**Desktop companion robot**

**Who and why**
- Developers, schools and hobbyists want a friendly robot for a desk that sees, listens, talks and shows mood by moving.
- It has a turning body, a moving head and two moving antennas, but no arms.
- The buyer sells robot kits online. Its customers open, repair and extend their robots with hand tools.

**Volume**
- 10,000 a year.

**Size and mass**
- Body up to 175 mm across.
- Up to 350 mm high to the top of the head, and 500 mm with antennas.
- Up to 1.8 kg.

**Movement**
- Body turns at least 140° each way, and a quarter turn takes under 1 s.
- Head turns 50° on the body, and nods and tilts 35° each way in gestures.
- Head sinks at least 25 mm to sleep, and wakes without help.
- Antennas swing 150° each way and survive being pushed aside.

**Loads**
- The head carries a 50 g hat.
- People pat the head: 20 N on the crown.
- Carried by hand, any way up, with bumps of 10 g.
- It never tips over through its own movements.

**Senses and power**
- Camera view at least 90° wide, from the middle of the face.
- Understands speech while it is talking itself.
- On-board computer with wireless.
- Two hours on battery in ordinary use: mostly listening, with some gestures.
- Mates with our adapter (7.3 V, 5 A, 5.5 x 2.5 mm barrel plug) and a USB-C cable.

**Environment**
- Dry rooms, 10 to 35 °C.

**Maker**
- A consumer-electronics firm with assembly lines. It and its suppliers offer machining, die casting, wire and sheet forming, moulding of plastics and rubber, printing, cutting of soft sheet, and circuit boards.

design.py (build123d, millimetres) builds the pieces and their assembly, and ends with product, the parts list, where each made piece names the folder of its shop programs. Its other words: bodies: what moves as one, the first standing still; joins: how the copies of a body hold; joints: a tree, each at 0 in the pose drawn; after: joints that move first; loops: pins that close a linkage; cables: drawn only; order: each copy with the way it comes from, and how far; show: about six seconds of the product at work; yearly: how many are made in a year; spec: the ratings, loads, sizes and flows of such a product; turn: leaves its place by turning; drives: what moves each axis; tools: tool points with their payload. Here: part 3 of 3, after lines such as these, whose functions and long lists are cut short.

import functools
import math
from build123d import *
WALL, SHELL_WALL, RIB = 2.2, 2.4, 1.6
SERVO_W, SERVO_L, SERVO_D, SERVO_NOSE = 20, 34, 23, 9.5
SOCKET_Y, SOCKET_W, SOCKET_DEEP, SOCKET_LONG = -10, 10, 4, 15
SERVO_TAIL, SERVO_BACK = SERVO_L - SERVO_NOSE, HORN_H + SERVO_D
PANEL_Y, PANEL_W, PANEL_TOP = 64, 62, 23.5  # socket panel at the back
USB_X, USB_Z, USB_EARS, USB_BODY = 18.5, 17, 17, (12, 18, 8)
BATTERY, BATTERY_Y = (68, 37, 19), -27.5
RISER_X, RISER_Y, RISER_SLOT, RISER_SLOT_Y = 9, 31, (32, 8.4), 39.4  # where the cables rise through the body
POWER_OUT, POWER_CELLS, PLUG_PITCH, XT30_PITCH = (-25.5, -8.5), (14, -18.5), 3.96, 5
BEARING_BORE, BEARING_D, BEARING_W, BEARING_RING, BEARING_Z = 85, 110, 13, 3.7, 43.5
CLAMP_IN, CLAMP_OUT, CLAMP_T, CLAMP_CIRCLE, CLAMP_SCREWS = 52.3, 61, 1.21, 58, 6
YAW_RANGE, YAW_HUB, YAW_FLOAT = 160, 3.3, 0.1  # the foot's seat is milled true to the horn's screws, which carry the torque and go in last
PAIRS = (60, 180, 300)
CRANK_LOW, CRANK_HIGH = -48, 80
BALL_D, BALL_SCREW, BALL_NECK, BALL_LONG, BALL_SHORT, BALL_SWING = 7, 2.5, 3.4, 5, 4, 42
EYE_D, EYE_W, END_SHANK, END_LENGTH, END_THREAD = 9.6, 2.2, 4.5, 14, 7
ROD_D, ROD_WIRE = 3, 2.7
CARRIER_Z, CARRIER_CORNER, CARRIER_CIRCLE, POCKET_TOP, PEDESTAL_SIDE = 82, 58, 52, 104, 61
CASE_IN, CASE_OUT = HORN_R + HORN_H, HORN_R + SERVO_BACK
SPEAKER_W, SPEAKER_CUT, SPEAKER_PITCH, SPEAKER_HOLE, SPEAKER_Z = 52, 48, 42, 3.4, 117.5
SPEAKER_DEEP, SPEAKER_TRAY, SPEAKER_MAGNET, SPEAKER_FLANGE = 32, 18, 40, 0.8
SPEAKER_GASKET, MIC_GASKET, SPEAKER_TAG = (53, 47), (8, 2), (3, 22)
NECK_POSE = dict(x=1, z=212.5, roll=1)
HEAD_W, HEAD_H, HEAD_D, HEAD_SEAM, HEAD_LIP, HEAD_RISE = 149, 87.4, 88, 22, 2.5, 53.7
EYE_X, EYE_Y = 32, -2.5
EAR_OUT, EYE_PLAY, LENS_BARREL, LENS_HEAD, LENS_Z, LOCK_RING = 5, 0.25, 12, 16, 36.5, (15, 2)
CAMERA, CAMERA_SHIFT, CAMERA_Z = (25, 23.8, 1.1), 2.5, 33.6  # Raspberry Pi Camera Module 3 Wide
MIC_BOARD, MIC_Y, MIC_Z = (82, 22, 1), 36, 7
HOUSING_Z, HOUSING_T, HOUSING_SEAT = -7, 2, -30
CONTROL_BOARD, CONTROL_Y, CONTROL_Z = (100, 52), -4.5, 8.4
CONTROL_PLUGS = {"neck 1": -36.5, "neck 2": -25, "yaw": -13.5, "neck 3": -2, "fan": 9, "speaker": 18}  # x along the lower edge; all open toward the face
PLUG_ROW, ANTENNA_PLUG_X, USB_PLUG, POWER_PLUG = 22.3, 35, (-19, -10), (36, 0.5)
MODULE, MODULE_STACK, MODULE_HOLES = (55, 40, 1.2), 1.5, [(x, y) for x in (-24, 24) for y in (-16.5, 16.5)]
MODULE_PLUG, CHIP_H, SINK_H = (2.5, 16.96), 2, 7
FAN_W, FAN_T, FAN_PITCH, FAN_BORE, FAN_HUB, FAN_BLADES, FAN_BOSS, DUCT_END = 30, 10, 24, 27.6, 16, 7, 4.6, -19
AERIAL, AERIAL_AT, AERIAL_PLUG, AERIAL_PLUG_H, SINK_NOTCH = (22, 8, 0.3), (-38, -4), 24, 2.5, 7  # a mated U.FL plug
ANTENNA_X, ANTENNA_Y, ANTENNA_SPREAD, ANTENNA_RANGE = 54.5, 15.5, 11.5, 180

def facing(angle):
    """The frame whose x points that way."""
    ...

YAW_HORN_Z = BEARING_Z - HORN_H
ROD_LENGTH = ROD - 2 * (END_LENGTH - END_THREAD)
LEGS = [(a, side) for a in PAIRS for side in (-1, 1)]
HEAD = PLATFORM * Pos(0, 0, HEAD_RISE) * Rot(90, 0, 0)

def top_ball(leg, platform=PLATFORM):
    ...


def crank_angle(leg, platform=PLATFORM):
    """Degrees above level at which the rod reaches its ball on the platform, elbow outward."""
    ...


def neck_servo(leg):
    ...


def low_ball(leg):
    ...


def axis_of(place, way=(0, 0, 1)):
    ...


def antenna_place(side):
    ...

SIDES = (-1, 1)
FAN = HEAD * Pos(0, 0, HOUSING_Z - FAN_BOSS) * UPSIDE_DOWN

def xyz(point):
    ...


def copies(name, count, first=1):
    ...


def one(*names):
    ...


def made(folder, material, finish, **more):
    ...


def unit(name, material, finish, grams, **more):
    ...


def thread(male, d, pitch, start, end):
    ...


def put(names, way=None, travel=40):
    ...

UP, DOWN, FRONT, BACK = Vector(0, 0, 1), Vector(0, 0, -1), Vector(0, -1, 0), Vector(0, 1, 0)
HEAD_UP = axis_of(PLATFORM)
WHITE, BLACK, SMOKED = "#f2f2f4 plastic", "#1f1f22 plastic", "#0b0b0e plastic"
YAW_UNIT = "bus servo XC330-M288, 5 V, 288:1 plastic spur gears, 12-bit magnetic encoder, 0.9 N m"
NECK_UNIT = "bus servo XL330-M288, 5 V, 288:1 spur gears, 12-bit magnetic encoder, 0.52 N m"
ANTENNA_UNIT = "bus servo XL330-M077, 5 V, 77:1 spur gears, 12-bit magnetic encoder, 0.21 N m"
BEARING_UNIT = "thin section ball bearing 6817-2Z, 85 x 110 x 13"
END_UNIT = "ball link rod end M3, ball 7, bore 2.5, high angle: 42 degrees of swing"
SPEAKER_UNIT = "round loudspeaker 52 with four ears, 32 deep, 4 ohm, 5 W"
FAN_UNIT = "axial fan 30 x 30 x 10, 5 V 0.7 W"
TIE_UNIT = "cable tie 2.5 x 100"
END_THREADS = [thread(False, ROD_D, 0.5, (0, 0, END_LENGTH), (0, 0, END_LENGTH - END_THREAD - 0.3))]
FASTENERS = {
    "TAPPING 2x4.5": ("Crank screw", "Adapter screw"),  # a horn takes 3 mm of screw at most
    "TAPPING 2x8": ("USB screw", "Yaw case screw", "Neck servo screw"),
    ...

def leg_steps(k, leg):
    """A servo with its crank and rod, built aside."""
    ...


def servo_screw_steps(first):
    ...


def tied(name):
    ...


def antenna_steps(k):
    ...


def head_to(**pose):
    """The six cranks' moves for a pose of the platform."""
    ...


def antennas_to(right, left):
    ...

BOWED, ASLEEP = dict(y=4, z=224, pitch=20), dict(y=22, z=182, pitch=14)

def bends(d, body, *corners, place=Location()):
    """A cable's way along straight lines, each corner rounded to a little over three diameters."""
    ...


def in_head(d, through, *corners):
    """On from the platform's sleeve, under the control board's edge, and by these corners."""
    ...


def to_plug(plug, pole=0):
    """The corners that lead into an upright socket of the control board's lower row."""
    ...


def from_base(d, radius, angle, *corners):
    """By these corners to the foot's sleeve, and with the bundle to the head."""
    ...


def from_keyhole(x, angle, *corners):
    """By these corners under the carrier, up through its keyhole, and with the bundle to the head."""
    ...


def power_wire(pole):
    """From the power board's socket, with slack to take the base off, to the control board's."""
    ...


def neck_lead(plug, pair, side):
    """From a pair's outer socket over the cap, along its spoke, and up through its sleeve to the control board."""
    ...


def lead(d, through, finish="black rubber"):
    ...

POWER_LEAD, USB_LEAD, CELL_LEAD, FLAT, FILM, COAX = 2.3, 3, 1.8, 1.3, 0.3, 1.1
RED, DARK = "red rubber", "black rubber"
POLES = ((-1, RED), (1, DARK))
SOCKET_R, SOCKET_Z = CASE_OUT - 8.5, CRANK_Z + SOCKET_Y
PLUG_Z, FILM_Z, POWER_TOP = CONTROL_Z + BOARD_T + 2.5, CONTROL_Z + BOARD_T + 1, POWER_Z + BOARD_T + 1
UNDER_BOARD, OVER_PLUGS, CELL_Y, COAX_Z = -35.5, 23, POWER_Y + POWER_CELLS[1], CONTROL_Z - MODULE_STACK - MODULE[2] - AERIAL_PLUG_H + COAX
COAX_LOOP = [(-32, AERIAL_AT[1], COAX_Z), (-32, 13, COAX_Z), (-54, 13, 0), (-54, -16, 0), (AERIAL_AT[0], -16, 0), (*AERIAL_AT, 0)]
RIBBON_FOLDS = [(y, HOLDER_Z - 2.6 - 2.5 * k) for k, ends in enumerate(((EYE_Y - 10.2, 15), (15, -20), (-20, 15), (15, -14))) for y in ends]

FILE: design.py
# Rails
#   Inlet: adapter, 7.3 V 5 A, to the power board's jack, a 6.3 A fuse and a guard that shuts above 9 V; it feeds the charger (1 A to 7.2 V) and the system rail.
#   Cells: 6.4 V 2 Ah, with their thermistor, by the battery lead (two wires and two 10 A contacts a pole) and a 15 A fuse.
#   System: the higher of the two, by ideal diodes, through the power switch, by the power lead (1.3 mm2, XT30 plugs, 15 A) to the control board.
#     With every servo stalled it carries 13 A; the adapter then sags and the cells take the rest.
#   Servos: two rails of 5 V 8 A, from a converter each; at stall they give 7.5 A (neck 1 and 2, right antenna) and 7.4 A (neck 3, yaw, left antenna, fan, amplifier, USB).
#     Each servo holds its own driver and encoder, and works down to 3.7 V.
#   Logic: 5 V 2 A from a converter behind a step-up stage, which holds with the system rail at 3.5 V, for the computer; 3.3 V from a regulator for camera, microphones and sensors.
# Loads
#   Neck servos: a three-wire bus lead, a 3 A plug and a resettable fuse for each pair (1.47 A a servo at stall), and a link inside the pair.
#   Yaw servo (1.8 A at stall) and antenna servos (1.47 A): a lead, plug and resettable fuse each.
#   Speaker: amplifier, speaker lead. Fan: transistor, fan lead. Camera and microphones: flat cables. Aerial: coaxial lead to the computer's own socket.
#   The computer reads the system rail, and lays the head down and shuts down before the cells are flat; lamps on the panel show charging and low cells.
#   There are no brakes and no stop button: the power switch cuts every drive.
CABLES = [
    *[lead(CELL_LEAD, bends(CELL_LEAD, "base", (x, BATTERY_Y + BATTERY[1] / 2, 13), (x, 0, 13), (x, 0, 33), (x, CELL_Y, 33), (x, CELL_Y, POWER_TOP)), finish)
      for k, finish in enumerate((RED, RED, "yellow rubber", DARK, DARK), -2) for x in [POWER_CELLS[0] + k * PLUG_PITCH]],
    *[lead(POWER_LEAD, power_wire(pole), finish) for pole, finish in POLES],
    lead(USB_LEAD, in_head(USB_LEAD, from_base(USB_LEAD, 1.3, 45, (USB_X, PANEL_Y - WALL - USB_BODY[1] - 0.1, USB_Z), (USB_X, 28, USB_Z), (48, 28, USB_Z), (40, 54, 26.5)),
                           (USB_PLUG[0], UNDER_BOARD, OVER_PLUGS - 1), (*USB_PLUG, OVER_PLUGS - 1))),  # a right-angle plug
    neck_lead("neck 3", PAIRS[0], 1), neck_lead("neck 1", PAIRS[1], 1), neck_lead("neck 2", PAIRS[2], -1),
    *[lead(FLAT, bends(FLAT, "body", (SOCKET_R - 5.5, -3, SOCKET_Z - 3.5), (CASE_OUT - 2, -3, SOCKET_Z - 3.5), (CASE_OUT - 2, 3, SOCKET_Z + 3.5), (SOCKET_R - 5.5, 3, SOCKET_Z + 3.5), place=facing(pair)))
      for pair in PAIRS],
    lead(FLAT, in_head(FLAT, from_keyhole(RISER_X, 106, (SERVO_W / 2 - 2, SOCKET_Y, YAW_HORN_Z + SERVO_BACK - 8), (SERVO_W / 2 - 2, SOCKET_Y, CARRIER_Z - 2)), *to_plug("yaw"))),
    *[lead(FLAT, in_head(FLAT, from_keyhole(pole * FLAT / 2, 73 + 11 * pole, *[(pole * SPEAKER_TAG[0], SPEAKER_TAG[1], z) for z in (SPEAKER_Z - SPEAKER_TRAY - 1.2, CARRIER_Z - 4.4)]),
                         *to_plug("speaker", pole)), finish) for pole, finish in POLES],
    *[lead(FLAT, bends(FLAT, "head", *[(side * ANTENNA_PLUG_X, CONTROL_Y + PLUG_ROW, z) for z in (PLUG_Z, OVER_PLUGS)],
                       *[(side * (ANTENNA_X + SOCKET_Y), ANTENNA_Y + 8, z) for z in (OVER_PLUGS, HOUSING_Z - 8)], place=HEAD)) for side in SIDES],
    *[lead(FLAT, bends(FLAT, "head", (pole, -FAN_W / 2, -13.5), (pole, -24, -13.5), (CONTROL_PLUGS["fan"] + pole, -30 + pole, -12), (CONTROL_PLUGS["fan"] + pole, UNDER_BOARD, 0),
                       *to_plug("fan", pole), place=HEAD), finish) for pole, finish in POLES],
    # The camera's flat cable is 150 long, so that it is plugged with the face off; it folds up behind the holder
    lead(FILM, bends(FILM, "head", (0, EYE_Y - 9, CAMERA_Z - 1.2), (0, RIBBON_FOLDS[0][0], CAMERA_Z - 1.2), *[(0, y, z) for y, z in RIBBON_FOLDS],
                     (0, RIBBON_FOLDS[-1][0], FILM_Z), (0, EYE_Y - 6, FILM_Z), place=HEAD), "white plastic"),
    lead(FILM, bends(FILM, "head", (0, MIC_Y - 2, MIC_Z + 8), (0, MIC_Y - 2, HEAD_SEAM), (0, 18, HEAD_SEAM), (0, 18, FILM_Z), (0, 10, FILM_Z), place=HEAD), "white plastic"),
    # The aerial's lead is 100 long, so that it is plugged with the computer held in front of the head; it lies in a loop behind the control board
    lead(COAX, bends(COAX, "head", (-AERIAL_PLUG, AERIAL_AT[1], COAX_Z), *COAX_LOOP, (*AERIAL_AT, HOUSING_Z + HOUSING_T + AERIAL[2]), place=HEAD)),
]

product = {
    "name": "Reachy Mini desktop companion robot",
    "yearly": 10000,
    "pieces": {
        "Base": made("base", "ABS", "#3b3d42 plastic"),
        "Base lid": made("base_lid", "ABS", "#3b3d42 plastic"),
        "Base pad": made("base_pad", "rubber EPDM", "black rubber"),
        "Battery strap": made("battery_strap", "ABS", BLACK),
        "Battery pad": made("foam_pad", "foam", "black foam"),
        "Servo pad": made("foam_pad", "foam", "black foam"),
        "Power board": made("power_board", "FR4", "green plastic"),
        "Foot": made("foot", "ABS", "#252629 plastic"),
        "Bearing clamp": made("bearing_clamp", "galvanised steel DX51D", "zinc steel"),
        "Turning plate": made("turning_plate", "ABS", BLACK),
        "Lower shell": made("lower_shell", "ABS", WHITE),
        "Upper shell": made("upper_shell", "ABS", WHITE),
        "Shell lug": made("shell_lug", "ABS", WHITE),
        "Servo carrier": made("servo_carrier", "PC", BLACK),
        "Servo cap": made("servo_cap", "PC", BLACK),
        "Speaker gasket": made("speaker_gasket", "foam", "black foam"),
        "Crank": made("crank", "aluminium 5052-H32", "aluminium"),
        "Rod": made("rod", "stainless steel 304", "stainless steel",  # its ends are set to length in a jig and held by thread locker
                    threads=[thread(True, ROD_D, 0.5, (0, 0, z), (0, 0, z + END_THREAD + 1)) for z in (0, ROD_LENGTH - END_THREAD - 1)]),
        "Neck platform": made("neck_platform", "PC", WHITE),
        "Rear shell": made("rear_shell", "ABS", WHITE),
        "Face shell": made("face_shell", "ABS", WHITE),
        "Microphone cover": made("microphone_cover", "ABS", WHITE),
        "Microphone gasket": made("microphone_gasket", "foam", "black foam"),
        "Microphone board": made("microphone_board", "FR4", "green plastic"),
        "Control board": made("control_board", "FR4", "green plastic"),
        "Antenna servo housing": made("antenna_servo_housing", "ABS", BLACK),
        "Eye frame": made("eye_frame", "PC", BLACK),
        "Large dome": made("large_dome", "PC", SMOKED),  # both domes are tinted and let the lenses show faintly
        "Small dome": made("small_dome", "PC", SMOKED),
        "Large eye cap": made("large_eye_cap", "ABS", BLACK),
        "Small eye cap": made("small_eye_cap", "ABS", BLACK),
        "Camera holder": made("camera_holder", "ABS", BLACK),
        "Antenna adapter": made("antenna_adapter", "ABS", BLACK),
        "Antenna holder": made("antenna_holder", "ABS", BLACK),
        "Antenna": made("antenna", "spring steel", "blackened steel"),  # stress-relieved after coiling
        "Antenna tip": unit("silicone end cap 1.1 x 11", "silicone", "black rubber", 0.1),
        "Battery": unit("LiFePO4 battery pack 2 x 18650, 6.4 V 2000 mAh, 15 A peak, with protection board and thermistor", "cells in a PVC sleeve", "#2a62b8 plastic", 95),
        "USB socket": unit("USB-C extension lead 650 mm, panel socket and right-angle plug", "PVC", BLACK, 18),
        "Bearing outer ring": unit(BEARING_UNIT, "bearing steel", "ground steel", 170),
        "Bearing inner ring": unit(BEARING_UNIT, "bearing steel", "ground steel", 100),
        "Yaw servo case": unit(YAW_UNIT, "PBT", "#2b2b2e plastic", 19),
        "Yaw servo horn": unit(YAW_UNIT, "PBT", "#55565a plastic", 2),
        "Neck servo case": unit(NECK_UNIT, "PBT", "#2b2b2e plastic", 16.5),
        "Neck servo horn": unit(NECK_UNIT, "PBT", "#55565a plastic", 1.5),
        "Antenna servo case": unit(ANTENNA_UNIT, "PBT", "#2b2b2e plastic", 16.5),
        "Antenna servo horn": unit(ANTENNA_UNIT, "PBT", "#55565a plastic", 1.5),
        "Lower rod end": unit(END_UNIT, "zinc steel", "nickel", 1.3, threads=END_THREADS),
        "Upper rod end": unit(END_UNIT, "zinc steel", "nickel", 1.3, threads=END_THREADS),
        "Lower ball": unit(END_UNIT, "bearing steel", "chrome", 0.8),
        "Upper ball": unit(END_UNIT, "bearing steel", "chrome", 0.8),
        "Speaker frame": unit(SPEAKER_UNIT, "zinc steel", "zinc steel", 104),
        "Speaker cone": unit(SPEAKER_UNIT, "paper", "black paper", 1.4),
        "Computer module": unit("Raspberry Pi Compute Module 4, 4 GB, 16 GB, radio, 5 V 5 W, with spacers", "FR4", "#1f6b3a plastic", 14),
        "Heat sink": unit("heat sink for Compute Module 4, 55 x 40, with thermal pad", "aluminium", "black anodised aluminium", 17,
                          threads=[thread(False, 2.5, 0.45, (x, y, 0), (x, y, CHIP_H + 4)) for x, y in MODULE_HOLES]),
        "Fan frame": unit(FAN_UNIT, "PBT", BLACK, 5.2),
        "Fan rotor": unit(FAN_UNIT, "PBT", "dark grey plastic", 3.6),
        "Radio aerial": unit("adhesive patch aerial 2.4 and 5 GHz, with a coaxial lead of 100 mm and U.FL plug", "polyimide", BLACK, 0.15),
        "Camera": unit("Raspberry Pi Camera Module 3 Wide, 12 megapixels, autofocus, 120 degrees", "FR4", "#101012 plastic", 4),

        "Eye lens": unit("M12 wide-angle lens", "glass in a plastic barrel", "#141418 plastic", 4, threads=[thread(True, LENS_BARREL, 0.5, (0, 0, 0), (0, 0, -6))]),
        "Lens ring": unit("M12 x 0.5 lens lock ring", "aluminium", "black anodised aluminium", 0.3, threads=[thread(False, LENS_BARREL, 0.5, (0, 0, LOCK_RING[1]), (0, 0, 0))]),
        "Yaw tie": unit(TIE_UNIT, "PA6", BLACK, 0.1),
        "Neck tie": unit(TIE_UNIT, "PA6", BLACK, 0.1),
        **{name: {"bought": size} for size, names in FASTENERS.items() for name in names},
    },
    "bodies": {
        "base": one("Base", "Foot", "Bearing outer ring", "Yaw servo horn"),
        "body": one("Turning plate", "Bearing inner ring", "Yaw servo case", "Lower shell", "Upper shell", "Servo carrier", "Servo cap", "Speaker gasket", "Speaker frame", "Speaker cone")
        + copies("Yaw case screw", 4) + copies("Turning screw", 4) + copies("Shell lug", 4) + copies("Shell screw", 4) + copies("Carrier screw", 3) + copies("Speaker screw", 4)
        + copies("Cap screw", 6) + copies("Servo pad", 6) + copies("Neck servo case", 6) + copies("Neck servo screw", 12) + ["Yaw tie-2", "Neck tie-1"],
        **{f"crank {k}": [f"{name}-{k}" for name in ("Neck servo horn", "Crank", "Lower ball", "Lower ball screw", "Lower ball nut")] + copies("Crank screw", 4, 4 * k - 3) for k in range(1, 7)},
        **{f"rod {k}": [f"{name}-{k}" for name in ("Rod", "Lower rod end", "Upper rod end")] for k in range(1, 7)},
        "head": one("Neck platform", "Rear shell", "Face shell", "Antenna servo housing", "Fan frame", "Radio aerial", "Control board", "Computer module", "Heat sink",
                    "Microphone cover", "Microphone board", "Eye frame", "Large dome", "Small dome", "Large eye cap", "Small eye cap", "Camera", "Camera holder", "Bridge screw") + ["Neck tie-2"]
        + copies("Upper ball", 6) + copies("Upper ball screw", 6) + copies("Neck screw", 3) + copies("Housing screw", 4) + copies("Antenna servo case", 2)
        + copies("Antenna case screw", 8) + copies("Fan screw", 4) + copies("Control board screw", 4) + copies("Module screw", 4) + copies("Microphone gasket", 4)
        + copies("Microphone screw", 2) + copies("Head screw", 4) + copies("Eye lens", 2) + copies("Lens ring", 2) + copies("Eye screw", 4) + copies("Camera screw", 3) + copies("Camera holder screw", 2),
        "fan": one("Fan rotor"),
        **{name: [f"{piece}-{k}" for piece in ("Antenna servo horn", "Antenna adapter", "Antenna", "Antenna tip", "Antenna holder", "Antenna screw")] + copies("Adapter screw", 4, 4 * k - 3)
           for k, name in enumerate(antennas_to(0, 0), 1)},
    },
    "joins": [*[[pad, "Base-1", "glue"] for pad in copies("Base pad", 4)], ["Radio aerial-1", "Antenna servo housing-1", "glue"], ["Speaker gasket-1", "Speaker frame-1", "glue"],
              *[[gasket, "Microphone board-1", "glue"] for gasket in copies("Microphone gasket", 4)],
              ["Battery pad-1", "Battery strap-1", "glue"], *[[pad, "Servo cap-1", "glue"] for pad in copies("Servo pad", 6)],
              *[[lug, "Upper shell-1", "glue"] for lug in copies("Shell lug", 4)],
              ["Yaw tie-1", "Foot-1", "tie"], ["Yaw tie-2", "Servo carrier-1", "tie"], ["Neck tie-1", "Servo cap-1", "tie"], ["Neck tie-2", "Neck platform-1", "tie"],
              *[[f"Antenna tip-{k}", f"Antenna-{k}", "press"] for k in (1, 2)]],  # the soft caps grip by their stretch
    "joints": [
        {"name": "yaw", "type": "hinge", "on": "base", "moves": "body", "at": [0, 0, BEARING_Z + BEARING_W / 2], "axis": [0, 0, 1], "range": [-YAW_RANGE, YAW_RANGE]},
        # A crank reaches the ends of its range only as the other five move with it
        *[{"name": f"neck {k}", "type": "hinge", "on": "body", "moves": f"crank {k}", "at": xyz(neck_servo(leg)), "axis": xyz(axis_of(neck_servo(leg)) * -leg[1]),
           "range": [round(limit - crank_angle(leg), 1) for limit in (CRANK_LOW, CRANK_HIGH)]} for k, leg in enumerate(LEGS, 1)],
        *[{"name": f"lower ball {k}", "type": "ball", "on": f"crank {k}", "moves": f"rod {k}", "at": xyz(low_ball(leg)), "axis": xyz(axis_of(low_ball(leg))),
           "range": {"tilt": [-BALL_SWING, BALL_SWING], "lean": [-BALL_SWING, BALL_SWING], "turn": [-180, 180]}} for k, leg in enumerate(LEGS, 1)],
        {"name": "upper ball 1", "type": "ball", "on": "rod 1", "moves": "head", "at": xyz(top_ball(LEGS[0])), "axis": xyz(axis_of(top_ball(LEGS[0]))),
         "range": {"tilt": [-BALL_SWING, BALL_SWING], "lean": [-BALL_SWING, BALL_SWING], "turn": [-180, 180]}},
        *[{"name": name, "type": "hinge", "on": "head", "moves": name, "at": xyz(antenna_place(side)), "axis": [0, side, 0],
           "range": [-ANTENNA_RANGE - ANTENNA_SPREAD, ANTENNA_RANGE - ANTENNA_SPREAD],
           "after": {**head_to(**BOWED), other: 90 - ANTENNA_SPREAD}}  # an antenna goes all round with the head bowed and the other one out
          for side, name, other in zip(SIDES, antennas_to(0, 0), reversed(antennas_to(0, 0)))],
        {"name": "fan", "type": "hinge", "on": "head", "moves": "fan", "at": xyz(FAN * Pos(0, 0, FAN_T / 2)), "axis": [0, 1, 0]},
    ],
    "loops": [{"type": "ball", "between": [f"rod {k}", "head"], "at": xyz(top_ball(leg)), "axis": xyz(axis_of(top_ball(leg)))} for k, leg in enumerate(LEGS, 1) if k > 1],
    # Peak is the stall torque at 5 V (for the yaw, that of the servo's metal-geared parent); rated is a fifth of it, as the servos' maker advises.
    "drives": [
        {"joint": "yaw", "by": one("Yaw servo case", "Yaw servo horn"), "rated": 0.18, "peak": 0.9, "speed": 480, "brake": False},
        *[{"joint": f"neck {k}", "by": [f"Neck servo case-{k}", f"Neck servo horn-{k}"], "rated": 0.104, "peak": 0.52, "speed": 618, "brake": False} for k in range(1, 7)],
        *[{"joint": name, "by": [f"Antenna servo case-{k}", f"Antenna servo horn-{k}"], "rated": 0.042, "peak": 0.21, "speed": 2280, "brake": False}
          for k, name in enumerate(antennas_to(0, 0), 1)],
    ],
    "tools": [{"on": "Microphone cover-1", "at": xyz(HEAD * Pos(0, HEAD_H / 2, 0)), "payload_kg": 0.05}],
    "cables": CABLES,
    "order": [
        put("Foot-1"),
        {"group": "turntable", "steps": [put("Turning plate-1"), put(one("Yaw servo case", "Yaw servo horn"), UP), put(copies("Yaw case screw", 4), DOWN, 12)]},
        put("@turntable", UP), put(one("Bearing outer ring", "Bearing inner ring"), UP), put("Bearing clamp-1", UP), put(copies("Clamp screw", CLAMP_SCREWS), UP, 15),
        put("Lower shell-1", UP), put(copies("Turning screw", 4), UP, 20), put(copies("Yaw horn screw", 4), DOWN, 20),
        # With the shell open, the power and USB leads come up through the foot, are tied and laid in their loop, and the yaw servo is plugged
        tied("Yaw tie-1"),  # its head lies to the side, between the paths of the servo and the turning screws
        *[step for k, leg in enumerate(LEGS, 1) for step in leg_steps(k, leg)],
        {"group": "neck", "steps": [
            put("Servo carrier-1"),
            {"group": "speaker", "steps": [put(one("Speaker frame", "Speaker cone")), put("Speaker gasket-1", DOWN)]}, put("@speaker", UP, 50), put(copies("Speaker screw", 4), UP, 25),
            *[put(f"@leg {k}", UP, 50) for k in range(1, 7)], *servo_screw_steps(7),
            {"group": "cap", "steps": [put("Servo cap-1"), put(copies("Servo pad", 6), DOWN, 10)]},
            {"put": ["@cap"], "path": [[0, 0, 10], [NECK_POSE["x"], 0, 0], [0, 0, 90]]}, put(copies("Cap screw", 6), UP, 20), *servo_screw_steps(1)]},
        # The leads' plugs go up through the carrier's slot; each sleeve takes them through its slit, before the upper shell goes on
        put("@neck", UP, 50), put(copies("Carrier screw", 3), UP, 20), tied("Yaw tie-2"), tied("Neck tie-1"),
        put("Neck platform-1", HEAD_UP, 20), *[put(copies("Upper ball screw", 2, k + 1), axis_of(top_ball(LEGS[k])), 20) for k in (0, 2, 4)], tied("Neck tie-2"),
        {"group": "upper shell", "steps": [put("Upper shell-1"), put(copies("Shell lug", 4), DOWN, 20)]},
        put("@upper shell", UP, 130), put(copies("Shell screw", 4), DOWN, 70),
        put("Base lid-1", DOWN, 20),
        # The base lies beside the foot for its USB socket and power plug, which hang on their leads' slack
        {"group": "base", "steps": [
            put("Base-1"), put(copies("Base pad", 4), DOWN, 10), put("Battery-1", UP),
            {"group": "strap", "steps": [put("Battery strap-1"), put("Battery pad-1", DOWN, 5)]}, put("@strap", UP, 15), put(copies("Strap screw", 2), UP, 20),
            {"put": ["Power board-1"], "path": [[0, -6, 0], [0, 0, 30]]}, put(copies("Power board screw", 4), UP, 30),
            {"put": ["USB socket-1"], "path": [[0, -WALL - 0.2, 0], [0, 0, 25]]}, put(copies("USB screw", 2), BACK, 20)]},
        put("@base", DOWN, 20), put(copies("Base screw", 4), DOWN),
        put("Rear shell-1", HEAD_UP, 20), put(copies("Neck screw", 3), HEAD_UP, 100),
        {"group": "antenna drives", "steps": [
            put("Antenna servo housing-1"), *[put([f"Antenna servo case-{k}", f"Antenna servo horn-{k}"], BACK, 30) for k in (1, 2)], put(copies("Antenna case screw", 8), FRONT, 25),
            put(one("Fan frame", "Fan rotor"), BACK, 30), put(copies("Fan screw", 4), BACK, 30), put("Radio aerial-1", FRONT, 20)]},
        put("@antenna drives", FRONT, 70), put(copies("Housing screw", 4), FRONT, 70),
        {"group": "computer", "steps": [put("Control board-1"), put("Computer module-1", BACK, 10), put("Heat sink-1", BACK, 10), put(copies("Module screw", 4), FRONT, 20)]},
        put("@computer", FRONT), put(copies("Control board screw", 4), FRONT, 30),
        {"group": "microphones", "steps": [
            {"group": "microphone board", "steps": [put("Microphone board-1"), put(copies("Microphone gasket", 4), HEAD_UP, 5)]},
            put("Microphone cover-1"), put("@microphone board", -HEAD_UP, 10), put(copies("Microphone screw", 2), -HEAD_UP, 12)]},
        {"put": ["@microphones"], "path": [xyz(FRONT * 3 + HEAD_UP * 0.25), xyz(HEAD_UP * 20)]},
        {"group": "large eye", "steps": [put("Large eye cap-1"), put("Eye lens-1", FRONT, 15), put("Lens ring-1", BACK, 5)]},
        {"group": "small eye", "steps": [put("Small eye cap-1"), put("Eye lens-2", FRONT, 15), put("Lens ring-2", BACK, 5)]},
        {"group": "camera", "steps": [put("Camera holder-1"), put("Camera-1", FRONT, 10), put(copies("Camera screw", 3), FRONT, 15)]},
        {"group": "face", "steps": [
            put("Face shell-1"), put("Eye frame-1", BACK, 30), put(one("Large dome", "Small dome"), BACK, 30), put("@large eye", BACK, 30), put("@small eye", BACK, 30),
            put(copies("Eye screw", 4), BACK, 25), put("@camera", BACK, 30), put(copies("Camera holder screw", 2), BACK, 25), put("Bridge screw-1", FRONT, 20)]},
        {"put": ["@face"], "path": [[0, -6, 0], [0, 0, 10], [0, -30, 0]]}, put(copies("Head screw", 4), BACK, 80),
        *antenna_steps(1), *antenna_steps(2),
    ],
    "show": [
        {"move": {**head_to(z=236), **antennas_to(35, 35)}, "seconds": 0.5},
        {"move": {"yaw": -70, **head_to(x=-11, y=14, z=219, roll=40), **antennas_to(75, -15)}, "seconds": 1},
        {"move": {"yaw": 20, **head_to(z=226), **antennas_to(30, 30)}, "seconds": 0.6},
        {"move": {"yaw": 100, **head_to(z=224, yaw=38), **antennas_to(-15, 75)}, "seconds": 0.7},
        {"move": {"yaw": 0, **head_to(y=9, z=213, pitch=-40), **antennas_to(60, 60)}, "seconds": 1},
        {"move": {**head_to(y=14, z=224, pitch=40), **antennas_to(110, 110)}, "seconds": 0.8},
        {"move": {**head_to(y=14, z=210, pitch=ASLEEP["pitch"]), **antennas_to(125, 125)}, "seconds": 0.5},
        {"move": {**head_to(**ASLEEP), **antennas_to(140, 140)}, "seconds": 0.5},
        {"move": {**head_to(**NECK_POSE), **antennas_to(0, 0)}, "seconds": 0.8},
    ],
    "spec": {"grams": 1595, "size": [155, 155, None], "volts": 7.3, "watts": 36, "run_hours": 2},
}
